We need a remote-control boxing robot that looks like a tracked machine, for children from six up, played in pairs with our own 2.4 GHz handset. We sell it through big toy chains, and they review the range every year. Robots that come back broken lose us the shelf, so our returns desk must reach the motors and control board with a small screwdriver. Plan on 100,000 a year.

It should drive at 0.35 m/s or better on a hard floor, turn on the spot, and throw a left or right punch within 0.3 s of the button. Two of them front to front must be able to land a punch on the other's chest. A proper hit there ends the round in a way both children can see, and they reset it by hand. It also plays football, so it needs something in front to push a small ball, which a child can take off for boxing. Each fist takes our 4 mm peg accessories, up to 5 g each. With arms down and the pusher on, it must fit a 190 wide, 140 deep, 180 mm high box, and weigh under 450 g. Supply is 3.7 V rechargeable, 0.4 hours of play, and a full charge from a USB lead within five hours.

Children will grab it: allow 23 N on anything that sticks out. It has to survive an 850 mm drop, and getting at the battery must need a tool, with a screw that can't get lost. We're plastic moulders who assemble by hand. Our moulds open in one straight line, so keep side slides to pieces that really need them, and there's no soldering on the final line. All wiring there has to plug in.

---

**What the brief sets**

The limit of 450 g is 4.4 N on the floor. I place the mass centre near the waist axis. The worst load is a child's 23 N on a fist. With the arm level, the fist's middle stands 74 mm to the side of that axis and 50 mm ahead, so 90 mm away: 23 × 0.09 = 2.1 N·m of twist. No small gear train holds that, so the waist must slip and then meet a solid stop.

**Four choices that shape the robot**

| Question | Taken | Rejected, and why |
|---|---|---|
| Tracks | Fixed mouldings that hide two 30 mm wheels, with a steel roller in front | Running belts: 80 mm of belt scrubs in a turn, and at 450 g and a friction of 0.6 that takes 0.6 × 4.4 × 80 ÷ 4 = 53 N·mm. With wheels, only the roller slides sideways: 0.25 × 0.88 N × 65 mm = 14 N·mm, or 2.4 at each wheel |
| Punch | One motor twists the torso 35° each way, and the twist lifts the advancing arm | A motor in each shoulder: a 20.1 × 25 mm motor needs a 32 mm ball before any gears. Twist alone: the fist's centre stays 83 mm up, below the chest plate's edge at 85, so about half the fist lands under the plate |
| Knockout | A sprung head, released by the chest plate | Lamp or sound only: nothing to reset by hand. A powered head: another motor and driver |
| Charging | A battery module that comes out, with its own USB-C socket | A socket on the robot: open to floor dust, and the toy could be driven on its lead |

**Driving and staying upright**

Each wheel has a 130-size motor and three spur stages, 8:28, 10:32 and 10:36, or 40.3:1. At 12,000 rpm that gives 298 rpm and 0.47 m/s unloaded.

The wheels stand 13 mm behind the waist and the roller 52 mm ahead. A punch pushes the robot back at 91 mm height, while at 340 g the weight holds only 3.3 × 13 = 43 N·mm about the line where the wheels touch the floor. So 0.5 N at the fist rocks it, by about 3.4°, onto two skids 40 mm behind the waist. There the weight gives at most 133 N·mm, so it takes at most 1.5 N to tip it further. A hard punch can exceed that: the clutch allows up to 110 ÷ 22 = 5 N. Before a test the skids must move back and the clutch and latch springs be softened together.

**From twist to punch**

The waist has the same three stages, a ratchet clutch and a 12:24 stage: 80.6:1. A slide lies across the torso, and a fork on the fixed collar holds its leg, 15 mm ahead of the axis. A turn of 35° moves the slide 15 × tan 35° = 10.5 mm. Its slanted end pushes down one crank's nose, and that arm flies up nearly 20°. The other arm stays on its stop.

The middle of the fist's front ends 94 mm ahead of the axis and 91 mm above the floor. Two cam switches find straight ahead, and the motor driver brakes the torso there.

A hand can set each arm up to 34° higher. A squeezed O-ring must hold it: with a 5 g accessory, 35 g × 27.5 mm is 9.4 N·mm. Its friction is still to be measured.

| Axis | Needs | Has |
|---|---|---|
| Wheel | 3 N·mm rolling (drag taken as a tenth of the weight), 2.4 more in a turn | 2.25 × 40.3 × 0.9³ = 66 N·mm at stall. The tyre slips near 16 |
| Waist | about 4 N·mm to lift an arm; the rest accelerates the torso | 2.25 × 80.6 × 0.9⁴ = 119 N·mm at stall. The clutch should jump at 60 to 110 |

When a child forces the torso, the clutch jumps and one collar peg stops it: 2.1 N·m at 19.6 mm is 107 N. On 3.2 × 1.5 mm of contact that is 22 MPa, against a yield of about 40 for ABS. The collar's 1.5 mm top, which the peg bends, must still be worked out.

**Chest and head**

The plate moves 2 mm and pushes a latch slide off a ledge on the neck stem. A spring of about 0.9 N then lifts the head 9 mm, and a switch under one of the stem's lugs tells the controller. A light tap lets the slide return, so it doesn't count. As the fist lands, it stands some 22 to 45 mm to the side of the waist axis, so the clutch's 60 N·mm gives 1.3 to 2.7 N straight ahead. The latch spring resists with 0.85 N at first and 1.4 N at the end of its travel. At 45 mm that falls short even before friction, so the latch spring must be softened more than the clutch's, and then tested.

**Pieces and how they are made**

At 100,000 a year nearly everything earns a mould. Torso, helmet, guards and forearms split lengthwise into halves, so their bosses and ribs draw straight. Slides go only where a straight draw fails, as in the base shell, collar, fists, waist post and neck stem.

| Family | Material | Process and what it asks |
|---|---|---|
| Shells, fists, ears, tracks, blade, wheels, visor, torso frame, gear and battery cases, small caps and clamps | ABS | Moulded; walls mostly 1.2 to 1.5, draft 0.5 to 1° |
| Collar, chest button, ornaments | ABS | Moulded, then metallised |
| Light ring | PC | Moulded; eight lamps behind it |
| First, axle and clutch gears, waist post, slides, neck stem, upper arms | Acetal | Moulded; gates kept off running faces |
| Pinions, second gears, cranks | PA6 | Moulded; their teeth run against acetal |
| Guard brackets | PA6-GF30 | Moulded, 4.4 thick |
| Tyres, hub caps | TPE | Moulded |
| Axles, clutch shaft, roller | C10C steel | Cold headed; collars upset |
| Battery contacts | Phosphor bronze | Stamped from 5 mm strip |
| Springs | Spring steel | Coiled |
| Boards | FR4 | Reflowed; the sockets with through-hole pins are soldered afterwards |

Bought in: three motors, a 14500 cell of 800 mAh with its protection, speaker, switches, sockets, pins, O-rings and screws.

**Wires through a turning waist**

The waist post is hollow, 12 to 13 mm inside. Six thin wires rise through it and have its 40 mm of length to twist in. A tie on a finger of the post takes their pull. The torso's loom comes finished, with speaker and hit switch on it, and its plug passes the bore. Arms and head have no wires.

**Building it and opening it again**

1. Load the chassis with roller, motors, gears, cover, contacts and main board.
2. Hang the waist drive under the deck of the base shell and screw on the collar.
3. Build the torso from its back half forward: latch, neck, arms, frame, slide, chest. The head spring goes in last, through the top of the neck.
4. Screw body to chassis and plug in through the shell's side windows.
5. Add tracks, side covers, guards, forearms and helmet, then battery and blade.

For repair, the battery comes out first. Four soft caps hide the side covers' screws. With covers and tracks off, the plugs can be reached, and four screws free the chassis with the wheel motors and control board. The waist motor then lies open under the deck, held by a bar with two screws. It shares its plug with the two cam switches.

**Against the brief**

| Target | Verdict |
|---|---|
| 190 × 140 × 180 mm | Met: about 169 × 126 × 162. Arms raised 185 wide, head up 171 high |
| Under 450 g | Met by estimate: 340 to 390 g, to be weighed |
| 0.35 m/s, turns on the spot | Met by calculation: about 0.45 m/s with rolling drag, 0.4 with the cell down to 3.3 V |
| Punch in 0.3 s | To be tested; estimate 0.1 to 0.2 s |
| Reaches the other's chest | Missed when they stand exactly face to face: the resting fists meet first, with 130 mm between the waists, and the punch ends a few millimetres short. With the blades off and a sidestep of about 30 mm the fists pass each other and the punch reaches the plate. With both blades on it falls short. Before release, either the buyer agrees to a punch that needs a sidestep, or the arms must be changed to land one without it. Longer arms alone won't do: each millimetre adds 0.8 mm of reach (cos 35°) but 2 mm between the waists. The fists also rest straight opposite each other at one height, so the striking fist runs into the other's before it has swung inward. Where the fists rest, the arms' length and the twist have to be worked out together. That change isn't in the model yet: it still has the arms that end short |
| Hit ends the round | To be tested, once the skids are moved back and the clutch and latch springs softened |
| Pusher comes off by hand | To be tested: crush ribs on its two pegs grip the sockets, about 25 N to push on. The ball's size must be asked of the buyer, and pushing it tested |
| 4 mm accessories, 5 g | Hole drawn at 4.0 mm, through only about 2 mm of wall. The pegs' tolerance must come from the buyer; grip to be tested |
| 3.7 V, 0.4 h of play | To be tested; 0.8 Ah allows an average of 2 A, and I expect about 1 |
| Charge in 5 h | Met by calculation: 800 ÷ 260 = 3.1 h, plus the slow end of the charge |
| 23 N, 850 mm drop | To be tested, once the upper arm's 3 mm web is worked out for 23 N on the fist |
| Battery needs a tool | Met: one captive M2 screw |
| Motors and board by screwdriver | Met. Cell and charge board are welded in and change as one module |
| Plugs only on the final line | Met: soldered leads arrive finished |
| Own 2.4 GHz handset | Open: a radio and aerial are planned, but the buyer must supply the handset's protocol |

Three weak spots stay open. All bearings are plain, with 0.1 to 0.3 mm of play, and their wear must be tested. The clutch's limit shifts with its grease, which must be chosen with its spring. The arms' hold depends on rubber friction; if that is too low, the O-ring needs more squeeze.

design.py (build123d, millimetres) builds the pieces and their assembly, and ends with product, the parts list, where each made piece names the folder of its shop programs. Its other words: bodies: what moves as one, the first standing still; joins: how the copies of a body hold; joints: a tree, each at 0 in the pose drawn; stops: copies that meet at the end of a range; loops: pins that close a linkage; couples: gears, screws, belts and cables; followers: pushed along until they touch; rolls: how it runs on the floor; springs: their two ends; cables: drawn only; order: each copy with the way it comes from, and how far; show: about six seconds of the product at work; along: threaded on before the wire is fixed; yearly: how many are made in a year; spec: the ratings, loads, sizes and flows of such a product; drives: what moves each axis; tools: tool points with their payload. Part 1 of 3:

FILE: design.py
"""Boxing robot. It faces -y, +x is its left, and the waist turns about z."""

import functools
import math

from build123d import *


# Outlines are lists of corners, (a, b) or (a, b, radius): (y, z) across x, (x, z) across y, (x, y) across z.
# A name that ends in _half holds the +x side of a symmetric outline.

# ---- All mouldings
wall, shell_wall = 1.5, 1.2
draft = 0.7  # upright faces lean by 0.5 to 1 degree
screw_d, pilot_d, clear_d, head_room_d, boss_d = 2.3, 1.8, 2.5, 4.8, 4.8  # thread-forming screws
pillar_d, nest = 7.4, 1  # a boss stands so deep in its pillar, which locates it
dowel_d, slip = 2.4, 0.15  # moulded locating pins, and the play of pins and bosses in their seats

# ---- Tracks, base shell and chassis
deck_z, rim_z, floor_z = 62.5, 9.6, 4.6
track_line = [(-59.6, 2.7, 6.9), (-32, deck_z, 5), (16, deck_z, 4), (45.6, 29.3, 4), (46.2, 2.7)]
track_in, track_out, track_rim, hull_x = 22.4, 41.9, 0.7, 40.7
track_gap = 1.85  # from the track's face to the shell under it
track_opening = [(-47.5, 10, 2.5), (-25.5, 57.5, 3), (9, 57.5, 3), (17, 38), (26, 31), (50, 31), (50, 0), (-3, 0), (-3, 10)]
slats, slat_pitch, slat_width, slat_height, first_slat = 12, 4.2, 3.5, 0.7, 7.6
spine_line = [(-58.6, 3.5, 6.1), (-31.3, deck_z, 5), (25, deck_z, 5), (43.7, 30, 4), (44.35, 3.5)]
channel_x, ledge_z = 14.5, 47
channel_line = [(-70, 0), (-43, 0), (-42.6, 10), (-39, 27, 20), (-35.5, 36.5, 9), (-26, 41.2), (-25.5, ledge_z), (-12, ledge_z), (-12, 70), (-70, 70)]
cheek_bevel = [(14.4, -2.2), (17.8, 0.1), (17.8, 5)]  # across the front slope
cheek_step = [(18.9, -0.6), (19.5, 0.1), (19.5, 5)]
channel_kerb = [(-38, 15), (-41.2, 15), (-40.9, 24), (-37.5, 33), (-28.5, 41.5), (-25, 41.5)]
socket_pad_half = [(11.8, 10.6), (12, 21.3), (7.6, 26.3, 1.5)]
socket_pad_side = [(-36, 9), (-44.1, 9), (-40.2, 27), (-36, 27)]
socket_x, socket_z, socket_af, socket_y, socket_end = 5.5, 16.3, 4, -39.8, -36.4
peg_rib, peg_grip = 0.5, 0.1  # the blade's pegs grip by narrow ribs, so that about 25 N puts it on
recess_x, recess_r = 10.9, 3.3  # the oval round the sockets, which takes the blade's tenon
hubs = [(-37, 19), (39, 19)]
hub_boss_x, hub_seat_x = 46.6, 48.3
axle_y, axle_z = 13, 15
pillars, pillar_z = [(31, -41), (35, 33)], 22
shell_window = [(-27, 15, 3), (-27, 38, 3), (-19, 54, 3), (10, 54, 3), (22, 36, 3), (22, 22, 3), (6, 22, 3), (6, 15, 3)]
skid_at, skid_z = (34.8, 39.8), 1.6
nose_half = [(11.5, -41.5), (11.5, -49.5), (8, -55.4)]
nose_z = (2.4, 5.8, 10.4)  # underside, widest line, top
nose_pad, nose_pad_z = [(2.4, -48.6), (10.4, -48.6), (10.4, -44.4), (2.4, -44.4)], 11.2
nose_seat_x = (3.5, 7)  # the pin lies bare on both sides of its seats; these pockets are open below
roller_y, roller_d, roller_w, pin_d = -52, 9, 3, 1.5

# ---- Side covers and hub caps
cover_line = [(-53.6, 7.5, 5.5), (-28.6, 61.3, 6), (14.5, 61.3, 5), (23.5, 42), (23.5, 7.5)]
cover_crease_x, cover_x, cover_bevel = 44.6, 48.6, (6, 36)
fairing_line = [(-1.5, 6), (-1.5, 12), (8, 44), (17, 44, 6), (27, 39.5, 8), (31, 34.5), (38, 32.5, 3), (43.5, 24, 4), (43.5, 16), (39.5, 12.5), (39.5, 6)]
fairing_x = 50
fairing_step = [(18, 29), (18, 40), (24, 38, 8), (29, 32), (36.5, 30)]
skirt_slot = [(12, 8.4), (36, 8.4), (36, 11.6), (12, 11.6)]
fairing_seams = [[(17.5, 26.5), (37.5, 26.5)], [(10, 13.8), (35, 13.8)]]
cover_step = [(-47, 23), (-32.3, 54.5), (-28.6, 51.5), (-41.9, 23)]
disc_at, disc_r = (-7.5, 33), 24
disc_rim = [(0, 43.6), (disc_r, 43.6), (disc_r - 0.1, 48.4), (23, 51.8, 0.8), (19.2, 52, 0.6), (18.4, 50)]
disc_dome = (17.5, 49.9, 1.4)  # radius, foot and rise
hub_d, hub_x, cap_d = 13, 51.3, 9

# ---- Waist collar
collar_r, collar_z = 23.5, 67
waist_range, stop_r, stop_w = 35, (18, 21.2), 4  # two pegs on the collar stop the torso
collar_seat_z, collar_spigot_d = deck_z + 1.3, 18.2  # under its screws' heads, and in the deck
fork_y, fork_t, fork_top = (-20, -13), 2, 70.5  # two cheeks on the collar hold the punch slide's leg
buckle_half = [(4.8, 46.9, 1), (6.4, 53), (6.6, 65.3, 1.5)]
buckle_steps = [([(7.5, 50.5), (8.6, 55), (8.6, 64.8, 1.5)], 1.7), ([(7, 51.5), (10.6, 55.5), (10.6, 64, 1.5)], 0.8)]
buckle_proud = 2.8
apron_wing = [(14.2, ledge_z + 0.1), (14.2, 56), (8, ledge_z + 0.1)]
deck_bosses = [(10.5, 13.3), (9, -14.3), (-9, -14.3), (-35, -3)]  # the first three also take the collar's screws

# ---- Blade
blade_y, blade_t = -60, 2.2
blade_half = [(33.4, blade_y + blade_t), (48.2, -77.6), (48.4, -80.6), (45.6, -80.6), (45.2, -77.4), (32.2, blade_y)]
blade_side = [(-57, 2.4), (-57, 25.4), (-60.5, 25.3), (-77.6, 16), (-80.4, 3.2, 0.8)]
blade_tab_half = [(25.3, 24.5), (21.3, 30.2, 0.6)]
blade_foot = [(-59, 2.5), (-59, 9), (-60, 9), (-61, 5.6, 6), (-63.8, 3.4), (-63.8, 2.55)]
blade_flare = [(2, 2.4), (3.8, 2.4), (6, 0.6), (9, -0.1)]  # of the wings' feet: (z, how far it stands out)
blade_panel = [(1, 8), (30.8, 8), (30.8, 23, 1.5), (1, 23)]
blade_ribs, blade_rib_pitch, blade_rib_width, blade_relief = 6, 7, 3.6, 0.6

# ---- Torso: its skin is a turned shape, (radius, z)
torso_z = (67.3, 120.6)
torso_skin = [(23.4, 66.7), [(29.8, 71.3), (33.7, 80), (36.4, 89), (37.5, 98.5), (36.3, 106.5), (33, 113.2), (26.4, 121.2)]]
panel_skin = [[(33.6, 82), (36.8, 89), (38.4, 98.5), (37.9, 106.5), (35.3, 113.2), (32.4, 117)], (26.6, 121.2)]
panel_half = [(12, 86), (19.3, 87.9), (32.3, 108.3), (17.3, 121.5)]
belly_seams = [[(10.8, 81), (7.9, 71.2)], [(15.5, 87.4), (21, 88.4)], [(20.8, 88.2), (35.2, 102)]]
back_y = 31
ring_half = [(10.2, 81), (22, 99.3), (15.6, 111.5)]
ring_crown, ring_band, ring_seat_y = 114, 3.4, -29
dome_r, dome_y, dome_z = 33, -40.3, 98.5
plate_line_half = [(5.2, 87.4), (11, 99.3), (8.6, 104)]
plate_line_crown = 104.4
button_z, button_d = 96, 8.4
ornament_at, ornament_turn, ornament_dip, ornament_d = (33.9, 85.7), 53, 17, 19  # (radius, z), degrees from the front and downward
ornament_bar = 38
torso_screws, boss_y = [(24, 112.5), (21, 74)], -8  # and where the back's pillars end
speaker_z, speaker_d, speaker_h = 87.5, 23, 4.5
light_board_y, light_board_screws = -22.6, [(9, 92), (-9, 92)]
leds_half = [(7.3, 82.4), (16, 92.6), (17.8, 104.4), (7.5, 112)]  # evenly round the ring
light_gap, light_spoke = (0.5, 4), 1.6  # the well's floor is open so far in from the ring's edge, but for four spokes

# ---- Trigger, latch and neck
trigger_travel, head_travel = 2, 9
slide_z, slide_x, slide_rear, slide_nose = (104.5, 107.5), 9.5, 10, 3
shelf_z, head_spring_z = 101.7, 101
stem_w, stem_z, stem_bore = 10, (102.3, 131.8), 7.2
plug_d, plug_head_d, plug_head, plug_depth = 6.7, 9, 1.2, 2.5  # the plug that shuts the head spring in
lug_x, lug_top, lug_w = 6.8, 110.1, 4
ledge_y = 6.4
latch_lead = 0.8  # depth of the funnel that leads the stem back into the slide
latch_spring_seat = 22
detector_l, plunger_l, plunger_r, pretravel = 5, 4, 1, 0.5  # the switches for hit and centre
hit_switch_x = 6.1  # under a lug of the stem: it opens when the head pops up
plate_flange = 1  # of the chest plate, behind the ring

# ---- Head, about the middle of its base
head_z, head_r, head_dome_z = 121.3, 24.5, 14
visor_half = [(19.2, 5.4), [(19.2, 13), (17.6, 21), (13.6, 26.2), (8.7, 28.6)], (4.2, 22.6)]
visor_chin = 4.6
frame_half = [(21.3, -1), [(21.3, 13), (19.6, 22.3), (14.6, 29.6), (7.5, 33.4), (0, 34.2)]]
brow_half = [(4.2, 22.7), (8.6, 28.7), (8.9, 31.2), (5, 33.6)]
frame_proud, brow_proud = 0.7, 0.9
stud_rows = [(-2.5, 5.2, 7.8), (3.2, 4.2, 6.2), (3.3, 3.6, 5.5), (4.1, 3.1, 4.9)]  # (height, half width, half length)
stud_lean = 22
helmet_screws = [(12, 11), (-12, 11)]
ear_z, ear_x, ear_peg = 18, 24.2, 4.6
ear_section = [(0, 0), (8.5, 0), (8.4, 2.2, 0.5), (6.8, 3.2), (6.5, 4.6, 0.4), (4.8, 5), (4.5, 6.2, 0.6), (0, 6.5)]
fin_line = [(-5.8, 3), (-4.6, 9.5), (-4.2, 20, 1.5), (2, 20, 1.5), (2.2, 14), (3.4, 12.5), (3.8, 9), (5.8, 3)]
fin_lean, fin_t = 9, 2.5

# ---- Shoulder guards: sections are (x, z of the middle, half height, half depth)
guard_rows = [(30, 119, 2, 2.4), (30.8, 119, 5, 5.4), (32.5, 118.7, 7.9, 8.2), (35.3, 118.2, 11, 10.5), (39.5, 117.5, 14, 12.2), (45, 116.6, 16.8, 13.1),
              (50.5, 116.2, 18.3, 13.4), (56, 116, 19, 13.2), (63, 116, 18.8, 12.5), (71, 116, 17.6, 11)]
guard_tip = [(62, 20.9), (69.8, 12.7)]  # the cone that ends it, (x, radius)
guard_tip_z, guard_wall = 114, 1.3
guard_line = [(28, 140), (28, 121), (33.9, 112.9), (36.4, 109.2), (43, 108.8, 20), (57.5, 112.8), (60.2, 120.2), (69.6, 127), (69.6, 140)]
guard_cap_at, guard_cap_y = (38.4, 117.8), -12.6
guard_cap_d, guard_ring_d = 10.4, 13
guard_notch_z = 116.6  # for the upper arm's rib
bracket_t, bracket_eye_d, guard_pin_at = 4.4, 11.4, (51.5, 121)

# ---- Shoulders: the balls belong to the torso, and each arm lifts sideways about a pillar in its ball
shoulder, shoulder_tilt = (47, 0, 102.5), 45
ball_r, ball_neck_r, ball_mark_d = 12, 45, 9.6  # the second is the curve of its neck
punch_lift, set_lift = 20, 34  # the waist throws an arm up by the first angle, and a hand sets it higher by the second
shoulder_floor_y = -2  # of the pillar, under its screw

# ---- Cranks, punch slide and their frame. The crank's places are taken from the shoulder
crank_y, crank_r, crank_w, crank_knee, crank_nose, crank_nose_d = (-3.6, -6.2), (9.4, 8), 5.4, (-14.5, 1.5), (-25, -9), 4.8
sleeve_d, dog_r, dog_y = 10.2, 8, 1
o_ring_cord, o_ring_seat_d, o_ring_seat_y = 1.5, 12.7, -1.5  # O-ring 10 x 1.5, squeezed by a sixth
frame_y, frame_z, frame_screws = (-6.4, boss_y), (70.9, 114), [(12.3, 74), (-12.3, 74)]
punch_t, punch_foot, punch_slot_z, punch_travel = 2.5, (17.5, 79.7, 82.7), 91.3, 10.8  # its foot is (half width, underside, top)
punch_lead = (1.5, 0.6)  # length and depth of the ramps that lead its foot under the torso's ribs
leg_y, leg_d, leg_end = -15, 4, 67.8

# ---- Arms, in the left shoulder's frame: x runs down the upper arm
upper_arm, arm_t, arm_web, arm_rib_t = 27.5, 7, 3, 5.2
arm_hub_r, arm_hub_arc = (7.8, 13.6), (-40, 100)  # the wide part of the hub fills the ball's slot, whose ends stop it
arm_tongue = [(17, -7.5), (25, -4), (30.5, -4), (30.5, 4), (26, 4), (19.6, 11.4)]  # in the forearm
arm_rib_root = 68  # degrees round the hub
arm_pockets = [[(9.6, 10, 0.5), (13.4, 3, 0.5), (16.8, 9.4, 0.5)], [(11.8, -6.8, 0.5), (16.6, -5.9, 2), (24, -2, 0.5), (24, 2.6, 0.5), (19, 8.4, 0.5), (15.2, 1, 2)]]
elbow_seat_y = 5.6  # of the screw that holds the forearm on the tongue, from behind
forearm_skin = [(0, -38.5), (15, -37.2), [(17.4, -31.8), (17.8, -26), (17.4, -20.3)], (17, -20), [(17.3, -19.7), (16.3, -11.5), (15.1, -3.5), (13.6, 3), (11.3, 7.6), (7, 9.6), (0, 10)]]
forearm_room = [(0, -40), (13.7, -40), (13.7, -35.3), (14.6, -35.1), [(16, -31.4), (16.3, -26), (15.2, -14.5), (13.6, -3.7), (12.2, 2.5), (10.3, 6.5), (6.7, 8.1), (0, 8.5)]]
# The middle of the forearm's wall
forearm_core = [(0, -40), (14.2, -40), (14.2, -36.2), (15, -35.7), [(16.7, -31.6), (17, -26), (15.6, -12), (14.3, -3.6), (12.9, 2.7), (10.8, 7), (6.8, 8.8), (0, 9.2)]]
forearm_pins = [-28, -11]  # they locate its two halves for welding
tab_y, tab_h = (-29, -21), 6.2
# Fist sections are (y, half width, half height, fullness)
fist_rows = [(-40, 13.6, 13.8, 2.1), (-44, 13.9, 14.8, 2.3), (-48.5, 13.7, 15.5, 2.5), (-53, 13.1, 15.5, 2.7), (-56.6, 12.4, 14.7, 2.9), (-59.4, 11.6, 13, 3), (-61.4, 10.4, 10.2, 3), (-62.6, 8.2, 6.4, 3)]
fingers = [(7.5, -64.4), (1.8, -65), (-3.9, -64.9), (-9.6, -63.7)]  # (z, y of the knuckle)
finger_rows = [(10.2, 1.3, 0.8), (9.8, 2.3, 1.55), (8.7, 3.2, 2.05), (6.8, 3.7, 2.25), (3.6, 4.05, 2.37), (0, 4.2, 2.42)]  # (x, half depth, half height)
thumb_line = [(-44, 11.5, 2), (-44, 6, 2), (-54, 3.6, 6), (-60.5, 3.8, 2.5), (-58.5, 11.5, 5)]
hand_line = [(-43, 7, 2), (-43, -7, 2), (-57, -10, 3), (-57, 10, 3)]  # the plate on the back of the hand
fist_hole_y, fist_hole_d = -57.3, 4
fist_band_x, fist_band = 8.8, 0.35  # the raised band that carries the fingers

# ---- Gear trains. Stages are (module, pinion's teeth, wheel's teeth)
stages = [(0.5, 8, 28), (0.5, 10, 32), (0.5, 10, 36), (1, 12, 24)]
centres = [m * (a + b) / 2 for m, a, b in stages]
ratios = [b / a for m, a, b in stages]
shift, backlash = 0.35, 0.07
axle_d, wheel_d, tyre_t, wheel_x = 2, 30, 2, (41.2, 46.6)
gear_x, motor_x = 36.8, 27.5  # where the wheel gears begin and the motors end
axle_collar_d, axle_collar_l, wheel_floor = 3.4, 0.8, 1  # gear and wheel are pressed on up to these
train_y = [axle_y - sum(centres[k:3]) for k in range(4)]  # motor, first gear, second gear, axle
motor_w, motor_h, motor_l = 20.1, 15.1, 25  # FA-130 outline, with its shaft cut flush behind
motor_boss_d, motor_bell_d, motor_bell_l, motor_shaft_l = 6.15, 10, 2.3, 8.3
pinion_z, pinion_l = 2.5, 6.4  # from the motor's face; its closed end stops on the shaft
frame_half_plan = [(39.1, -29.7), (39.1, 24.1), (23.6, 24.1), (23.6, -6.3)]
gear_room = [(29.4, -28.2), (37, -28.2), (37, 22.7), (25.6, 22.7), (25.6, -4.3), (29.4, -4.3)]
cover_screws, cover_z, cover_dowel = [(14, -33), (20.2, 19.3)], (24.3, 26.3), (35, -31.2)
case_line = [(-26, -11.3, 8), (11.6, -11.3, 9), (11.6, 4, 6), (6.2, 10.5), (6.2, 22.3, 9), (-35, 22.3, 11.5), (-35, 4, 8), (-29, -5, 8)]
ratchet_r, ratchet_h, ratchet_teeth, ratchet_flank = (2.6, 5), 0.6, 6, 48
gate_room = 0.3  # a gated face that moves stands back for its stub
gate_well_r, gate_well_d, gate_well_h = 4.4, 1.6, 0.5  # the clutch pinion's gate lies sunk between two notches
waist_z = 37.5  # where the waist gears begin
waist_turns = [180, 124.5, 19.5, -11.5]  # from the post to the clutch, second gear, first gear and motor
case_z, lid_z = waist_z - 2, (48.7, 50.7)
post_d, post_bore, post_top, post_key_z, post_flat = 16, 12, 77.5, (73, 75), 7
waist_gear_z = (52, 56)
cam_r, cam_top, cam_ramp = (8.3, 10.3), 58.6, 30  # its lobe stands between the two centre switches
clamp_r, clamp_turns, clamp_t = 13.2, (-15, 195), 2  # the bar that holds the waist motor in
finger_x, finger_y, finger_top, tie_z = 1.3, (6, 7.6), 85, (81, 83.5)  # the wires are tied to this finger of the post

# ---- Battery, switch and boards
cell_y, cell_z, cell_d, cell_l = 32.7, 13.3, 14.3, 52  # 14500 with its protection board
bay_x, bay_w, bay_top = 30.3, 17.5, 21.9
battery_screw, battery_screw_d, battery_screw_l = (11, 19.6), 2, 8  # M2, captive, into a brass insert
battery_ear_t, keeper_t, insert_l = 3, 0.4, 4  # the screw clamps the module's ear, through its keeper, on the insert's end
charger_x, charger_w, charger_z, charger_t = 13, 14.5, 21, 0.8  # the charge board, in a hump of the lid
usb_w, usb_l, usb_h, usb_y = 8.94, 6.8, 3.2, 24.35  # USB Type-C socket, and its mouth
charge_lamp = (-8.5, 28)
contact_t, contact_w, contact_screw_x, contact_z = 0.38, 5, 20.5, 29
switch_at, switch_z, switch_holes, switch_travel, knob_l = (13.5, 4), 12, 15, 3, 9
centre_switch_r, centre_switch_z, centre_turns, dead_band = 13.1, 57.3, (90, 140), 5  # neither is pressed within so many degrees of straight
board_x, board_y, board_z, board_t = 30, (-35.5, -7), 27.5, 1.2
board_screws = [(26, -32), (-26, -32)]


# ================================================================ Features

ADD, CUT, KEEP, TOOL = Mode.ADD, Mode.SUBTRACT, Mode.INTERSECT, Mode.PRIVATE
ACROSS = {"x": Plane.YZ, "y": Plane(origin=(0, 0, 0), x_dir=(0, 0, 1), z_dir=(0, 1, 0)), "z": Plane.XY}


def polar(r, angle, about=(0, 0)):
    return about[0] + r * math.cos(math.radians(angle)), about[1] + r * math.sin(math.radians(angle))


def rect(a0, a1, b0, b1, r=0):
    return [(a0, b0, r), (a1, b0, r), (a1, b1, r), (a0, b1, r)]


def hexagon(af, about=(0, 0)):
    return [polar(af / math.sqrt(3), 60 * k, about) for k in range(6)]


def dome(r, z, rise):
    """A ball's cap, from its rim at (r, z) to the axis."""
    radius = (r * r + rise * rise) / (2 * rise)
    return [(r, z), (r / 2, z + rise - radius + math.sqrt(radius ** 2 - r * r / 4)), (0, z + rise)]


def arc(r, first, last, about=(0, 0)):
    return [polar(r, angle, about) for angle in (first, (first + last) / 2, last)]


def flipped(corners):
    return [flipped(c) if isinstance(c, list) else (-c[0], *c[1:]) for c in reversed(corners)]


def whole(half):
    return half + flipped(half)


def both(*items):
    """Each point or outline, and its mirror image."""
    return [side for item in items for side in (item, flipped(item) if isinstance(item, list) else (-item[0], *item[1:]))]


def strip(a, b, width):
    turn = math.degrees(math.atan2(b[1] - a[1], b[0] - a[0]))
    return [polar(width / 2, turn + side, end) for end, side in ((a, -90), (b, -90), (b, 90), (a, 90))]


def unpacked(corners):
    """A list among the corners is a curve through its points."""
    return [p for c in corners for p in (c if isinstance(c, list) else [c])]


def winding(corners):
    points = unpacked(corners)
    return math.copysign(1, sum(a[0] * b[1] - a[1] * b[0] for a, b in zip(points, points[1:] + points[:1])))


def inset(corners, by):
    """The outline moved inward."""
    flat, way = unpacked(corners), winding(corners)
    points = [Vector(p[:2]) for p in flat]
    moved = []
    for k, (p, corner) in enumerate(zip(points, flat)):
        into, out = (p - points[k - 1]).normalized(), (points[(k + 1) % len(points)] - p).normalized()
        q = p + Vector(0, 0, way).cross(into + out) * (by / (1 + into.dot(out)))
        r = corner[2] if len(corner) > 2 else 0
        moved.append((q.X, q.Y, r and max(r - by * math.copysign(1, way * into.cross(out).Z), 0.3)))
    moved.reverse()
    return [[moved.pop() for _ in c] if isinstance(c, list) else moved.pop() for c in corners]


def sketch(corners):
    """The face inside an outline of corners, rounded corners and curves."""
    if winding(corners) < 0:
        corners = [c[::-1] if isinstance(c, list) else c for c in corners[::-1]]
    ends = [(Vector(c[0][:2]), Vector(c[-1][:2])) if isinstance(c, list) else (Vector(c[:2]),) * 2 for c in corners]
    runs = []
    for k, c in enumerate(corners):
        p = ends[k][0]
        if isinstance(c, list):
            points = [Vector(q[:2]) for q in c]
            runs.append((*ends[k], Edge.make_three_point_arc(*points) if len(c) == 3 else Edge.make_spline(points)))
        elif len(c) > 2 and c[2]:
            back, on = (ends[k - 1][1] - p).normalized(), (ends[(k + 1) % len(ends)][0] - p).normalized()
            half = math.radians(back.get_angle(on)) / 2
            a, b = p + back * (c[2] / math.tan(half)), p + on * (c[2] / math.tan(half))
            runs.append((a, b, Edge.make_three_point_arc(a, p + (back + on).normalized() * (c[2] / math.sin(half) - c[2]), b)))
        else:
            runs.append((p, p, None))
    edges = []
    for (_, last, curve), (first, _, _) in zip(runs, runs[1:] + runs[:1]):
        edges += [curve] if curve else []
        edges += [Edge.make_line(last, first)] if (first - last).length > 1e-6 else []
    return Face(Wire(edges))


def across(axis, corners, way=1):
    """An outline as it is drawn on the plane across that axis, seen from either side."""
    def drawn(c):
        a, b = (c[1], c[0]) if axis == "y" else c[:2]
        return (a, b * way, *c[2:])
    return [across(axis, c, way) if isinstance(c, list) else drawn(c) for c in corners]


def plane(axis, level, way=1):
    flat = ACROSS[axis].offset(level)
    return Plane(flat.origin, flat.x_dir, flat.z_dir * way)


def apply(solids, mode, at=None):
    solids = [at * s for s in solids] if at else solids
    if mode != TOOL:
        add(solids, mode=mode)
    return solids[0] if len(solids) == 1 else solids


def pads(axis, outlines, start, end, taper=draft, mode=ADD, at=None):
    """Extrudes outlines from start to end. They narrow by the taper on the way, or widen if it is negative."""
    if taper < 0:
        outlines = [inset(o, abs(end - start) * math.tan(math.radians(taper))) for o in outlines]
        start, end, taper = end, start, -taper
    way = 1 if end > start else -1
    length, solids = abs(end - start), []
    for outline in (across(axis, o, way) for o in outlines):
        if taper and any(isinstance(c, list) for c in outline):
            tip = Pos(Z=length) * sketch(inset(outline, length * math.tan(math.radians(taper))))
            solids.append(loft([sketch(outline), tip], ruled=True, mode=TOOL).solid())
        else:
            solids.append(extrude(sketch(outline), length, dir=(0, 0, 1), taper=taper, mode=TOOL).solid())
    return apply([plane(axis, start, way) * s for s in solids], mode, at)


def pad(axis, outline, start, end, taper=draft, mode=ADD, at=None):
    return pads(axis, [outline], start, end, taper, mode, at)


def bosses(axis, places, d, start, end, taper=draft, mode=ADD, at=None):
    """Round bosses, of diameter d at the start."""
    way, length = 1 if end > start else -1, abs(end - start)
    tip = d / 2 - length * math.tan(math.radians(taper))
    boss = Solid.make_cone(d / 2, tip, length) if taper else Solid.make_cylinder(d / 2, length)
    return apply([plane(axis, start, way) * (Pos(p) * Rot(Z=37) * boss) for p in across(axis, places, way)], mode, at)


def holes(axis, places, d, start, end, taper=0, at=None):
    return bosses(axis, places, d, start, end, taper, CUT, at)


def pilots(axis, places, start, end, at=None):
    """Cored holes for the thread-forming screws."""
    return holes(axis, places, pilot_d + 0.04, start, end, 0.55, at)


def nests(axis, places, mouth, floor, at=None):
    """Seats for the ends of screw bosses, each with its lead-in."""
    holes(axis, places, boss_d + slip, mouth, floor, draft, at)
    holes(axis, places, boss_d + 0.7, mouth, mouth + math.copysign(0.35, floor - mouth), 45, at)


def dowels(axis, places, start, end, at=None):
    """Locating pins with chamfered ends."""
    r, lead = dowel_d / 2, math.copysign(0.4, end - start)
    apply([turned(axis, [(0, start), (r, start), (r, end - lead), (r - 0.4, end), (0, end)], place, TOOL) for place in places], ADD, at)


def turned(axis, section, place=(0, 0), mode=ADD, at=None, sweep=360, begin=37):
    """Revolves a section of (radius, height) about an axis through that place."""
    face = Rot(Z=begin) * (Plane.XZ * sketch(section))
    solid = revolve(face, Axis.Z, sweep, mode=TOOL).solid()
    return apply([ACROSS[axis] * (Pos(across(axis, [place])[0]) * solid)], mode, at)


def ball(centre, r, mode=ADD):
    return apply([Pos(centre) * Rot(17, 23, 0) * Solid.make_sphere(r)], mode)


def mirrored(piece):
    """The right-hand piece to a left-hand one."""
    with BuildPart() as part:
        add(piece)
        mirror(about=Plane.YZ, mode=Mode.REPLACE)
    return part.part


# ================================================================ Where the gears stand

waist_axes = [(0, 0)]  # post, clutch, second gear, first gear, motor
for distance, turn in zip(reversed(centres), waist_turns):
    waist_axes.append(polar(distance, turn, waist_axes[-1]))


def meshed(angle, toward, teeth, other):
    """How far a gear is turned so that it meshes with one of so many teeth, which is turned by angle and sees it toward that bearing."""
    return toward + 180 + 180 / other - (angle - toward) * teeth / other


def train_angles(towards):
    """Each gear's turn, from the output gear (0) back to the motor."""
    angles = [0]
    for toward, (_, pinion, wheel) in zip(towards, stages[len(towards) - 1::-1]):
        angles.append(meshed(angles[-1], toward, wheel, pinion))
    return angles


wheel_angles, waist_angles = train_angles([180] * 3), train_angles(waist_turns)


# ================================================================ Base

front_lean = math.degrees(math.atan2(track_line[1][0] - track_line[0][0], track_line[1][1] - track_line[0][1]))
front_slope = Pos(0, *track_line[1][:2]) * Rot(X=90 - front_lean)  # y runs up the slope, z stands out of it
spine_slope = Pos(0, *spine_line[1][:2]) * Rot(X=90 - front_lean)
hull_line = inset(track_line, track_gap)
apron_r = collar_r - wall - 0.2
recess_line = rect(-recess_x, recess_x, socket_z - recess_r, socket_z + recess_r, recess_r - 0.2)
case_nest_z = lid_z[0] - nest  # the deck's bosses reach through the waist lid into its case, and locate both


@functools.cache
def channel(grow=0):
    """The hollow between the tracks, round the collar's apron."""
    with BuildPart() as part:
        pad("x", inset(channel_line, -grow), -20, 20, 0)
        pad("z", rect(-channel_x - grow, channel_x + grow, -80, 0), rim_z, 72, -0.55, KEEP)
        bosses("z", [(0, 0)], 2 * (apron_r - grow), ledge_z - grow - 1, 75, mode=CUT)
    return part.part


@functools.cache
def hull_room(thick=shell_wall):
    """The room in the base shell, behind walls so thick."""
    with BuildPart() as part:
        pad("x", inset(spine_line, thick), -track_in, track_in, 0)
        pad("z", rect(-track_in + thick + 0.1, track_in - thick - 0.1, -29, 60), rim_z, 70, mode=KEEP)
        pad("x", inset(hull_line, thick), -hull_x, hull_x, 0)
        pad("z", rect(-hull_x + thick, hull_x - thick, -70, 60), rim_z - 1, 70, 0.55, KEEP)
        add(channel(thick), mode=CUT)
    return part.part


def make_base_shell():
    with BuildPart() as part:
        # Bosses for the chassis, the waist case and the collar
        bosses("z", both(*pillars), boss_d, pillar_z, 50, -draft)
        pads("z", both(rect(pillars[1][0], hull_x, pillars[1][1] - 0.6, pillars[1][1] + 0.6)), pillar_z + nest + 0.5, 50, -draft)
        bosses("z", deck_bosses, boss_d, case_nest_z + 0.1, lid_z[1] + 0.5, -draft)
        bosses("z", deck_bosses, boss_d + 1.4, lid_z[1], deck_z, -draft)
        pads("z", [strip((x, y), (1.3 * x, 1.3 * y), 3) for x, y in deck_bosses[1:3]], lid_z[1] + 0.5, deck_z, -draft)
        bosses("z", [(0, 0)], collar_spigot_d + 2.6, cam_top + 0.3, deck_z, -draft)
        bosses("z", [waist_axes[1]], 5, waist_gear_z[1] + 0.9, deck_z, -draft)
        # What backs the blade's recess and sockets
        pad("z", rect(-recess_x - shell_wall, recess_x + shell_wall, -43, socket_y + 1.3), socket_z - recess_r - shell_wall, 30, -0.55)
        pads("z", both(rect(socket_x - 3.5, socket_x + 3.5, socket_y, socket_end, 1)), socket_z - recess_r, 36, -0.55)
        add(hull_room(shell_wall / 2), mode=KEEP)
        with BuildPart():
            pad("x", spine_line, -track_in, track_in, 0)
            pad("z", rect(-track_in + 0.1, track_in - 0.1, -70, 60), rim_z, 70, 0.55, KEEP)
            pad("x", hull_line, -hull_x, hull_x, 0)
            pad("z", rect(-50, 50, -70, 60), rim_z, 70, 0, KEEP)
            add(channel(), mode=CUT)
            pad("y", whole([(10, -2.2)] + cheek_bevel), 6, -54, 0, CUT, spine_slope)
            with BuildPart(mode=CUT):
                pad("y", whole(cheek_step), -9, -52, 0, at=spine_slope)
                pad("x", [(-9, 0.15), (-11.2, -0.7), (-53, -0.7), (-53, 6), (-9, 6)], -25, 25, 0, KEEP, spine_slope)
            pads("x", [channel_kerb], 12.2, channel_x + 0.6, -3)
            pads("x", [channel_kerb], -12.2, -channel_x - 0.6, -3)
            with BuildPart():
                pad("y", whole(socket_pad_half), -37, -45, 4)
                pad("x", socket_pad_side, -15, 15, 0, KEEP)
            add(hull_room(), mode=CUT)
        # Hexagon sockets for the blade, in an oval recess
        pad("y", recess_line, socket_y, -45, -0.55, CUT)
        pads("y", [hexagon(socket_af, p) for p in both((socket_x, socket_z))], socket_y, socket_end + 0.6, 0, CUT)
        # Bosses for the side covers, windows to the plugs and notches for the axles
        for side in (1, -1):
            bosses("x", hubs, boss_d, side * hub_boss_x, side * (hull_x - 0.5), -draft)
            pilots("x", hubs, side * hub_boss_x, side * (hull_x - 2))
            pad("x", shell_window, side * hull_x, side * (hull_x - 2), 3, CUT)
        pad("x", [(axle_y - 2.2, rim_z - 1), (axle_y + 2.2, rim_z - 1), (axle_y + 1.6, axle_z + 1.6, 1.2), (axle_y - 1.6, axle_z + 1.6, 1.2)], -45, 45, 0, CUT)
        pilots("z", both(*pillars), pillar_z, pillar_z + 12)
        pilots("z", deck_bosses, case_nest_z, lid_z[1] + 6.5)
        pilots("z", deck_bosses[:3], deck_z, lid_z[1] + 6.5)
        holes("z", [(0, 0)], collar_spigot_d + 0.25, deck_z, waist_gear_z[1], -draft)
        holes("z", [waist_axes[1]], axle_d + 0.1, waist_gear_z[1], deck_z - wall)
    return part.part


def make_track_left():
    with BuildPart() as part:
        pad("x", track_line, track_in, track_out + track_rim, 0.55)
        pad("x", inset(track_line, 1.15), track_out + track_rim, track_out, 2, CUT)
        slat = lambda s: rect(s - slat_width / 2, s + slat_width / 2, -1, slat_height, 0.45)
        pads("x", [slat(-first_slat - k * slat_pitch) for k in range(slats)], track_in, track_out - 0.6, 0.55, at=front_slope)
        pad("x", inset(track_line, wall), track_in, hull_x, 0.55, CUT)
        pad("x", track_opening, track_in - 1, track_out + 1, 0.55, CUT)
        pad("x", rect(43.4, 50, 20, 40), track_in - 1, track_out + 1, 0.55, CUT)
    return part.part


def make_track_right():
    return mirrored(make_track_left())


def side_cover_body(thick=0, mode=ADD):
    """The cover's outer body, or the room behind walls so thick."""
    foot, crease = track_out - (0.5 if thick else 0), cover_crease_x - 0.4 * thick
    skirt = inset(cover_line, thick * 0.95)
    shoulder_line = inset(skirt, (crease - foot) * math.tan(math.radians(cover_bevel[0])))
    bodies = [pad("x", skirt, foot, crease, cover_bevel[0], TOOL) + pad("x", shoulder_line, crease, cover_x - thick, cover_bevel[1], TOOL),
              pad("x", inset(fairing_line, thick), foot, fairing_x - thick, 4, TOOL)]
    return apply(bodies, mode)


wheel_arch = rect(axle_y - wheel_d / 2 - 0.5, axle_y + wheel_d / 2 + 0.5, 0, axle_z)


def make_side_cover_left():
    with BuildPart() as part:
        side_cover_body()
        turned("x", [*disc_rim, dome(*disc_dome)], disc_at)
        bosses("x", hubs[:1], hub_d + 0.6, track_out + 2, hub_x, 3)
        bosses("x", hubs[1:], hub_d - 0.4, track_out, hub_x, 2)
        pad("x", fairing_step, fairing_x - 0.5, fairing_x + 0.5, 20)
        pad("x", skirt_slot, fairing_x + 0.1, fairing_x - 0.5, 10, CUT)
        pads("x", [strip(a, b, 0.6) for a, b in fairing_seams], fairing_x, fairing_x - 0.25, 20, CUT)
        pad("x", cover_step, cover_x + 1, cover_x - 0.9, 10, CUT)
        side_cover_body(shell_wall, CUT)
        holes("x", [disc_at], 2 * disc_r - 2.8, track_out, disc_dome[1] - shell_wall, 3)
        pad("x", wheel_arch, track_out - 1, wheel_x[1] + 0.4, mode=CUT)
        bosses("x", hubs, cap_d + 2.4, hub_boss_x, hub_x - 1, 0)
        holes("x", hubs[1:], boss_d + 3.6, track_out - 1, hub_boss_x, 2)
        holes("x", hubs, cap_d, hub_x + 1, hub_seat_x)
        holes("x", hubs, clear_d, hub_boss_x - 1, hub_x)
    return part.part


def make_side_cover_right():
    return mirrored(make_side_cover_left())


def make_hub_cap():
    """A soft plug, so that it can be prised off its screw. Its bead is."""
    r, height = cap_d / 2, hub_x - hub_seat_x
    with BuildPart() as part:
        turned("z", [(r - 1.2, 0), (r - 0.3, 0), (r + 0.15, 0.8), (r, 1.6), dome(r - 0.02, height - 0.5, 1), (0, 2.1), (1.6, 2.1), (r - 1.25, 1.3)])
    return part.part


def make_collar():
    top = collar_z - wall
    with BuildPart() as part:
        turned("z", [(0, ledge_z + 0.1), (collar_r, ledge_z + 0.1), (collar_r, deck_z), (0, deck_z)], begin=90)
        pad("y", rect(-channel_x + 0.2, channel_x - 0.2, ledge_z + 0.1, 70), -15, -30, mode=KEEP)
        turned("z", [(0, deck_z), (collar_r, deck_z), (collar_r - 0.08, collar_z, 0.4), (0, collar_z)], begin=90)
        # Buckle, its side steps and the two wings
        for half, proud in [(buckle_half, buckle_proud)] + buckle_steps:
            with BuildPart():
                pad("y", whole(half), -19, -30, 2)
                bosses("z", [(0, -proud)], 2 * collar_r, 40, 70, 0, KEEP)
        with BuildPart():
            pads("y", both(apron_wing), -17, -25.2, 1)
            pad("x", [(-15, 40), (-15, 58), (-18.5, 56.5), (-25, ledge_z + 1), (-25, 40)], -20, 20, 0, KEEP)
        holes("z", [(0, 0)], 2 * apron_r + 0.5, ledge_z - 1, top, draft)
        bosses("z", [(0, 0)], post_d + 3.6, deck_z, top + 0.5, -draft)
        bosses("z", deck_bosses[:3], pillar_d - 0.2, deck_z, top + 0.5, -draft)
        pads("z", both(rect(*stop_r, -stop_w / 2, stop_w / 2)), top + 0.5, torso_z[0] + wall + 0.2, 0)
        pads("z", both(rect(leg_d / 2 + 0.08, leg_d / 2 + fork_t, *fork_y, 0.6)), top + 0.5, fork_top, 0.55)
        bosses("z", [(0, 0)], collar_spigot_d, deck_z, deck_z - shell_wall, 3)
        holes("z", [(0, 0)], post_d + 0.2, deck_z - 2, collar_z + 1, 0.55)
        holes("z", deck_bosses[:3], head_room_d + 0.1, collar_z + 1, collar_seat_z, draft)
        holes("z", deck_bosses[:3], clear_d, deck_z - 1, collar_z)
    return part.part


def make_blade():
    back = blade_y + blade_t
    (x0, z0), (x1, z1) = blade_panel[0], blade_panel[2][:2]
    with BuildPart() as part:
        pad("z", whole(blade_half), 0, 40, 0)
        (xa, ya), (xb, yb) = blade_half[-1], blade_half[-2]
        for side in (1, -1):
            feet = [[(side * x, y, z) for x, y in ((xa - out, ya), (xb - out, yb), (xb + 1, yb), (xa + 1, ya))] for z, out in blade_flare]
            add(Solid.make_loft([Wire.make_polygon(foot) for foot in feet], ruled=True))
        pad("x", blade_side, -60, 60, 0, KEEP)
        pad("y", whole(blade_tab_half), back, blade_y, 2)
        with BuildPart():
            pad("x", blade_foot, -40, 40, 0)
            pad("z", whole([(33, back - 0.5), (37, -64.5)]), 0, 10, 0, KEEP)
        # Two sunk panels with slanting ribs, and three studs
        with BuildPart(mode=CUT):
            pads("y", both(blade_panel), blade_y - 2, blade_y + blade_relief, 3)
            starts = [x0 - 7.5 + k * blade_rib_pitch for k in range(blade_ribs)]
            ribs = [[(x - 1, z1 + 1), (x - 1 + blade_rib_width, z1 + 1), (x + 14.4 + blade_rib_width, z0 - 1), (x + 14.4, z0 - 1)] for x in starts]
            with BuildPart(mode=CUT):
                pads("y", ribs, blade_y + 1, blade_y - 0.1, 8)
                pad("y", rect(x0 + 0.8, x1 - 0.8, z0 + 0.9, z1 - 0.9), blade_y + 2, blade_y - 1, 0, KEEP)
                mirror(about=Plane.YZ)
        pads("y", [rect(x - 1, x + 1, 5.5, 12) for x in (-x1 + 1, 0, x1 - 1)], blade_y + 1, blade_y - 1.7, 5)
        # The tenon that fills the oval recess, its two pegs with their crush ribs, and the ribs that bear on the shell above it
        pegs = both((socket_x, socket_z))
        pad("y", inset(recess_line, 0.1), socket_y, back - 0.5, -0.55)
        for place in pegs:
            pad("y", hexagon(socket_af - 0.08, place), socket_y, socket_end - 0.5, 0)
            pad("y", hexagon(socket_af - 0.08, place), socket_end - 0.5, socket_end, 30)
            low, high, nose = socket_z - (socket_af + peg_grip) / 2, socket_z + (socket_af + peg_grip) / 2, socket_end - 1.2
            rib = [(socket_y, low), (nose, low), (nose + 0.7, low + 0.2), (nose + 0.7, high - 0.2), (nose, high), (socket_y, high)]
            pad("x", rib, place[0] - peg_rib / 2, place[0] + peg_rib / 2, 0)
        with BuildPart():
            pads("y", both(rect(socket_x - 0.6, socket_x + 0.6, socket_z, socket_z + 7)), socket_y, back - 0.5, -0.55)
            pad("x", inset(socket_pad_side, -0.05), -15, 15, 0, CUT)
        pad("y", rect(-3, 3, socket_z - recess_r + 1.3, socket_z + recess_r - 1.3, 0.6), socket_y, back, 0.55, CUT)
        holes("y", pegs, 2.3, socket_end, back, 0.55)
    return part.part


# ================================================================ Chassis and wheel drive

motor_y = train_y[0]
motor_room = rect(motor_x - motor_l - 0.1, motor_x + 0.1, motor_y - motor_w / 2 - 0.15, motor_y + motor_w / 2 + 0.15)
bay = rect(-bay_x, bay_x, cell_y - bay_w / 2, cell_y + bay_w / 2)
hump_x = charger_x + 1.2
hump_top = charger_z + charger_t + usb_h + 1.1
hump_bay = rect(-hump_x - 0.4, hump_x + 0.4, cell_y - bay_w / 2, cell_y + bay_w / 2)
battery_ear_y, battery_ear_z = battery_screw[1] - 3.6, floor_z + battery_ear_t  # its nose and its top
battery_ear, battery_ear_room = (rect(battery_screw[0] - 4, battery_screw[0] + 4, battery_ear_y - stub, cell_y - 5, 2) for stub in (0, gate_room))
insert_z = (battery_ear_z + keeper_t, battery_ear_z + keeper_t + insert_l)
switch_screws = [(switch_at[0], switch_at[1] + s * switch_holes / 2) for s in (1, -1)]
contact_window = rect(cell_l / 2 - 0.9, bay_x - 0.2, cell_y - 3.3, cell_y + 3.3)


def half_bearings():
    """Half bores for motors, pins and axles, alike in chassis and drive cover."""
    holes("x", [(motor_y, axle_z)], motor_bell_d + 0.1, -3, 3)
    for side in (1, -1):
        holes("x", [(motor_y, axle_z)], motor_boss_d + 0.1, side * 27, side * 30)
        holes("x", [(train_y[1], axle_z)], pin_d + 0.05, side * 28, side * 38.2)
        holes("x", [(train_y[2], axle_z)], pin_d + 0.05, side * 24, side * 38.2)
        holes("x", [(axle_y, axle_z)], axle_d + 0.1, side * 23, side * 40)

def make_chassis():
    inner = floor_z + shell_wall
    with BuildPart() as part:
        # Tray
        pad("x", spine_line, -track_in + 0.1, track_in - 0.1, 0)
        pad("x", hull_line, -hull_x, hull_x, 0)
        pad("z", rect(-hull_x, hull_x, -70, 44.15), rim_z, floor_z, mode=KEEP)
        pad("z", rect(-channel_x, channel_x, -70, channel_line[2][0]), rim_z, floor_z - 1, -draft, CUT)
        with BuildPart(mode=CUT):
            pad("x", inset(hull_line, shell_wall), -hull_x, hull_x, 0)
            pad("z", rect(-hull_x + wall, hull_x - wall, -70, 42.6), rim_z, inner, mode=KEEP)
            pad("z", rect(-channel_x - wall, channel_x + wall, -70, channel_line[2][0] + wall), rim_z, floor_z, -draft, CUT)
        # Nose with the roller's slot
        low, widest, top = nose_z
        with BuildPart():
            pad("z", whole(nose_half), widest, low, 6)
            pad("z", whole(nose_half), widest, rim_z, 4)
            pad("x", [(-40, 0), (-60, 0), (-60, 3.5), (-51.5, top), (-40, top)], -15, 15, 0, KEEP)
            pads("z", both(nose_pad), rim_z, nose_pad_z, 12)
            pads("z", both(rect(4.4, 9, -49, -43.6)), low, 8.6, mode=CUT)
            pad("z", rect(-roller_w / 2 - 0.2, roller_w / 2 + 0.2, -60, roller_y + roller_d / 2 + 0.5), widest, top, -draft, CUT)
            pad("z", rect(-roller_w / 2 - 0.2, roller_w / 2 + 0.2, -60, roller_y + roller_d / 2 + 0.5), widest, low, -draft, CUT)
            pad("z", rect(-2, 2, -45.6, -43.2), low, 8, mode=CUT)
        # The pin's seats, with a funnel that leads it past their lips
        pads("z", [rect(-nose_seat_x[0], nose_seat_x[0], -60, roller_y + 1.3), *both(rect(nose_seat_x[1], 8.3, -60, roller_y + 1.3))], widest - 0.3, low - 0.1, -draft, CUT)
        holes("x", [(roller_y, roller_d / 2)], pin_d - 0.02, -7.5, 7.5)
        funnel = [(roller_y + y, z) for y, z in whole([(1.3, low - 0.1), (0.65, roller_d / 2 - 0.7), (0.65, roller_d / 2)])]
        pad("x", funnel, -7.5, 7.5, 0, CUT)
        # Lower half of the gearbox, and the battery bay
        pad("z", whole(frame_half_plan), inner - 0.5, axle_z)
        pad("z", inset(bay, -1.25), inner - 0.5, bay_top + wall, 0.55)
        pad("z", inset(hump_bay, -1.25), inner - 0.5, hump_top + 0.2 + shell_wall, 0.55)
        pads("z", both(rect(38, hull_x - 0.7, -29.6, 24), rect(29, hull_x - 0.7, 32, 34)) + [rect(-bay_x - 1.2, bay_x + 1.2, 42, 43.4)], inner - 0.5, rim_z)
        pads("z", both(gear_room), axle_z, inner, mode=CUT)
        pads("z", both(rect(24.8, 31.2, axle_y - 5.2, axle_y + 5.2, 1)), floor_z + 0.1, floor_z - 0.4, 20)
        pads("z", both(rect(26, 30, axle_y - 4, axle_y + 4)), inner + 1, 5.4, mode=CUT)
        pads("z", both(motor_room), axle_z, axle_z - motor_h / 2 - 0.05, 0.55, CUT)
        pads("z", both(*[rect(x, x + 10, motor_y - 9.4, motor_y + 9.4, 1) for x in (4, 16)]), axle_z - motor_h / 2, inner, 0, CUT)  # coring
        # Bosses, pillars and skids
        bosses("z", both(*cover_screws, cover_dowel), boss_d, axle_z, inner - 0.5, -draft)
        pads("z", both(strip(cover_screws[0], (cover_screws[0][0], -29), 1.4), strip(cover_screws[1], (24.4, cover_screws[1][1]), 1.4)), inner - 0.5, axle_z)
        bosses("z", both(*pillars), pillar_d, pillar_z + nest, inner - 0.5, -draft)
        pads("z", both(rect(bay_x + 0.5, pillars[1][0], pillars[1][1] - 2.8, pillars[1][1] + 2.8)), inner - 0.5, pillar_z - 0.5)
        bosses("z", switch_screws, boss_d, switch_z, inner - 0.5, -draft)
        pad("z", strip(switch_screws[1], (switch_at[0], -7), 3.6), inner - 0.5, switch_z - 0.5)
        pads("z", [inset(battery_ear_room, -1.2), strip(switch_screws[0], (switch_at[0], battery_ear_y), 3.6)], inner - 0.5, battery_ear_z + wall)
        bosses("z", [battery_screw], 6.6, insert_z[1] + 2.4, inner + 0.5, -draft)
        bosses("z", both((contact_screw_x, cell_y)), boss_d + 0.4, contact_z, bay_top + 1, -draft)
        for place in both(skid_at):
            turned("z", [(0, floor_z + 0.5), (2.6, floor_z + 0.5), (2, skid_z, 1.2), (0, skid_z)], place)
        # Openings
        pad("z", bay, floor_z, bay_top, 0.55, CUT)
        pad("z", hump_bay, floor_z, hump_top + 0.2, 0.55, CUT)
        pad("z", inset(battery_ear_room, -0.2), floor_z, battery_ear_z, mode=CUT)
        pads("z", both(contact_window), bay_top, contact_z, 0, CUT)
        pad("z", rect(switch_at[0] - 1.8, switch_at[0] + 1.8, switch_at[1] - 3.4, switch_at[1] + 3.4), floor_z, inner + 1, 0, CUT)
        half_bearings()
        holes("z", both(*pillars), head_room_d, pillar_z - 2, floor_z, -draft)
        holes("z", both(*pillars), clear_d, pillar_z - 2, pillar_z)
        nests("z", both(*pillars), pillar_z + nest, pillar_z)
        pilots("z", both(*cover_screws), axle_z, inner)
        holes("z", both(cover_dowel), dowel_d + slip, axle_z, inner)
        pilots("z", switch_screws, switch_z, floor_z + 1.1)
        holes("z", [battery_screw], 5, floor_z, insert_z[0])  # for the screw's keeper
        holes("z", [battery_screw], battery_screw_d + 1, floor_z, insert_z[1] + 1.2)
        pilots("z", both((contact_screw_x, cell_y)), contact_z, bay_top + 0.9)
    return part.part


cover_end = 22.6
cover_half = [(x, min(y, cover_end)) for x, y in frame_half_plan]
cover_ear_z = axle_z + wall


def make_drive_cover():
    low, high = cover_z
    (_, y0), _, (x0, _), _ = cover_half
    with BuildPart() as part:
        pad("z", whole(cover_half), axle_z, high)
        pad("z", rect(-50, 50, -50, -4.5), low, high + 1, 0, CUT)
        for side, place in zip((1, -1, 1, -1), both(*cover_screws)):
            root = (place[0], y0 + 1) if place[1] < 0 else (side * (x0 + 1), place[1])
            pad("z", strip(place, root, 5.6), axle_z, cover_ear_z)
            bosses("z", [place], 5.6, axle_z, cover_ear_z)
        bosses("z", both(cover_dowel), boss_d, axle_z, cover_ear_z + 0.5)
        dowels("z", both(cover_dowel), axle_z, axle_z - 2.5)
        bosses("z", board_screws, boss_d + 0.3, axle_z, board_z)
        pads("z", [strip((x, y), (x, y0 + 1), 4.6) for x, y in board_screws], axle_z, low)
        pads("z", both(rect(19, 20.4, -12, -8)), low - 0.5, board_z)
        pads("z", both(gear_room), axle_z, low - 1.4, mode=CUT)
        pads("z", both(rect(25.7, 36.9, -3, cover_end + 1)), low - 1.5, high - 1.4, mode=CUT)
        pads("z", both(motor_room), axle_z, axle_z + motor_h / 2 + 0.05, 0.55, CUT)
        pads("z", both(rect(2.4, 8, motor_y - 8, motor_y + 8), rect(10.5, 25, motor_y - 7.5, motor_y + 5, 1)), low + 1, axle_z + motor_h / 2, 0, CUT)  # for the motors' terminals and their heat
        pads("z", [rect(-0.9, 0.9, motor_y + s * 6.5, motor_y + s * 10) for s in (1, -1)], low, axle_z + wall, mode=CUT)  # coring
        half_bearings()
        holes("z", both(*cover_screws), clear_d, axle_z, cover_ear_z)
        pilots("z", board_screws, board_z, axle_z)
    return part.part


def teeth(stage, wheel, start, end):
    """Involute teeth of a stage's pinion or wheel, one of them on +x."""
    m, count, x = stages[stage][0], stages[stage][2 if wheel else 1], -shift if wheel else shift
    pitch, pressure = m * count / 2, math.radians(20)
    base, root, tip = pitch * math.cos(pressure), pitch - m * (1.25 - x), pitch + m * ((1 if wheel else 0.85) + x)
    involute = lambda a: math.tan(a) - a
    half = lambda r: math.degrees((math.pi / 2 + 2 * x * math.tan(pressure) - backlash) / count + involute(pressure) - involute(math.acos(min(base / r, 1))))
    foot = max(base, root)
    flank = [foot, foot + 0.45 * (tip - foot), tip]
    outline = []
    for turn in (360 * k / count for k in range(count)):
        up, down = ([polar(r, turn + side * half(r)) for r in flank] for side in (-1, 1))
        below = [[polar(root, turn + side * half(foot))] if root < base else [] for side in (-1, 1)]
        outline += [*below[0], up, down[::-1], *below[1]]
    pad("z", outline, start, end, 0)


def press_bore(d, mouth, end):
    """A bore for a shaft that is pressed in, with its lead-in."""
    holes("z", [(0, 0)], d, mouth, end)
    holes("z", [(0, 0)], d + 0.4, mouth, mouth + math.copysign(0.4, end - mouth), 30)


def make_motor_pinion():
    with BuildPart() as part:
        teeth(0, False, 0, pinion_l)
        press_bore(axle_d - 0.08, 0, motor_shaft_l - pinion_z)
    return part.part


def make_first_gear():
    with BuildPart() as part:
        bosses("z", [(0, 0)], 3.6, 1, gate_room, 5)
        teeth(0, True, 1, 3)
        teeth(1, False, 3, 7.2)
        holes("z", [(0, 0)], pin_d + 0.1, 0, 7.2)
    return part.part


def make_second_gear():
    with BuildPart() as part:
        bosses("z", [(0, 0)], 3.7, 4.1, gate_room, 1)
        teeth(1, True, 4.1, 6.6)
        teeth(2, False, 6.6, 11)
        holes("z", [(0, 0)], pin_d + 0.1, 0, 11)
    return part.part


def make_axle_gear():
    with BuildPart() as part:
        bosses("z", [(0, 0)], 5.3, 7.2, axle_collar_l, 1)
        teeth(2, True, 7.2, 10.2)
        bosses("z", [(0, 0)], 5, 10.2, 11, 5)
        press_bore(axle_d - 0.04, axle_collar_l, 11)
    return part.part


def plain_pin(d, length):
    with BuildPart() as part:
        Cylinder(d / 2, length, align=(Align.CENTER, Align.CENTER, Align.MIN))
        chamfer(part.edges().filter_by(GeomType.CIRCLE), d / 10)
    return part.part


axle_end_x, axle_l, axle_knurls = wheel_x[1] - wheel_floor, 22.4, [(0.5, 4), (10.5, 18.5)]
axle_collar = (axle_end_x - gear_x, axle_end_x - gear_x + axle_collar_l)
axle_line = [(0, 0), (axle_d / 2 - 0.2, 0), (axle_d / 2, 0.2), (axle_d / 2, axle_collar[0]), (axle_collar_d / 2, axle_collar[0]), (axle_collar_d / 2, axle_collar[1]),
             (axle_d / 2, axle_collar[1]), (axle_d / 2, axle_l - 0.2), (axle_d / 2 - 0.2, axle_l), (0, axle_l)]


def make_axle():
    """From its outer end."""
    with BuildPart() as part:
        turned("z", axle_line)
    return part.part


def make_wheel():
    r, width = wheel_d / 2 - tyre_t, wheel_x[1] - wheel_x[0]
    with BuildPart() as part:
        hub = [(0, width), (0, width - wheel_floor), (0.985, width - wheel_floor), (0.985, 0.3), (1.3, 0), (2.4, 0), (2.5, width - 1.4)]
        rim = [(r - 1.4, width - 1.4), (r - 1.3, 0.5), (r + 0.8, 0.5), (r + 0.8, 1.4), (r, 1.4), (r - 0.04, width - 0.3), (r - 0.3, width)]
        turned("z", hub + rim)
    return part.part


def make_tyre():
    r, width = wheel_d / 2, wheel_x[1] - wheel_x[0] - 1.4
    bore = 0.975 * (r - tyre_t)  # it is stretched on the wheel
    with BuildPart() as part:
        turned("z", [(bore, 0), (r, 0, 1.2), (r, width, 1.2), (bore, width)])
    return part.part


def make_roller():
    with BuildPart() as part:
        Cylinder(roller_d / 2, roller_w)
        fillet(part.edges().filter_by(GeomType.CIRCLE), 0.5)
        Hole(pin_d / 2 + 0.05)
    return part.part


# ================================================================ Waist drive

motor_corner = math.degrees(math.asin(motor_h / motor_w))
motor_outline = [arc(motor_w / 2, turn - motor_corner, turn + motor_corner) for turn in (0, 180)]
wire_way = [arc(post_bore / 2 + 0.2, 161, 379)]  # through the case's floor; the torso's plug passes it
case_ear_z, case_ear_d, waist_pin_z, gear_pin_l = case_nest_z - wall, 7, case_z + 0.55, 14
clamp_z, clamp_screws = case_z - motor_l, [polar(clamp_r, turn, waist_axes[4]) for turn in clamp_turns]
centre_frames = [Rot(Z=turn - 90) for turn in centre_turns]


def case_ears(start, end):
    for place in deck_bosses:
        toward = (-27, 0) if place[0] < -30 else (place[0] / 2, place[1] / 2)
        pad("z", strip(place, toward, case_ear_d - 1.4), start, end)
        bosses("z", [place], case_ear_d, start, end)


def make_waist_case():
    floor, motor = waist_z - 0.2, Pos(waist_axes[4])
    with BuildPart() as part:
        pad("z", case_line, lid_z[0], case_z)
        case_ears(lid_z[0], case_ear_z)
        bosses("z", clamp_screws, boss_d, clamp_z, lid_z[0], -0.55)
        pad("z", inset(case_line, 1.3), lid_z[0], floor, mode=CUT)
        bosses("z", [(0, 0)], post_d + 2.8, floor - 0.5, floor + 3.5)
        pad("z", rect(-4, 10.8, -10.6, 2.5, 6), floor - 0.5, floor + 3.5)
        holes("z", [(0, 0)], post_d, floor + 4, floor, 0.55)
        pad("z", inset(motor_outline, -1.4), case_z + 0.5, case_z - 8, at=motor)
        pad("z", inset(motor_outline, -0.16), case_z - 8, case_z, 0.55, CUT, motor)
        pad("z", wire_way, case_z, floor + 1, 0, CUT)
        holes("z", [waist_axes[4]], motor_boss_d + 0.1, case_z, floor)
        holes("z", waist_axes[2:4], pin_d - 0.02, waist_pin_z, floor)
        holes("z", [waist_axes[1]], axle_d + 0.1, case_z, floor)
        holes("z", deck_bosses, clear_d, case_ear_z, lid_z[0])
        nests("z", deck_bosses, lid_z[0], case_nest_z)
        pilots("z", clamp_screws, clamp_z, clamp_z + 18)
    return part.part


def make_motor_clamp():
    with BuildPart() as part:
        pads("z", [strip(waist_axes[4], place, 5.4) for place in clamp_screws], clamp_z, clamp_z - clamp_t, 0)
        bosses("z", clamp_screws, 5.6, clamp_z, clamp_z - clamp_t, 0)
        bosses("z", [waist_axes[4]], motor_bell_d + 4.6, clamp_z, clamp_z - clamp_t, 0)
        holes("z", [waist_axes[4]], motor_bell_d + 0.15, clamp_z, clamp_z - clamp_t)
        holes("z", [waist_axes[4]], motor_bell_d + 0.8, clamp_z, clamp_z - 0.4, 45)
        holes("z", clamp_screws, clear_d, clamp_z, clamp_z - clamp_t)
    return part.part
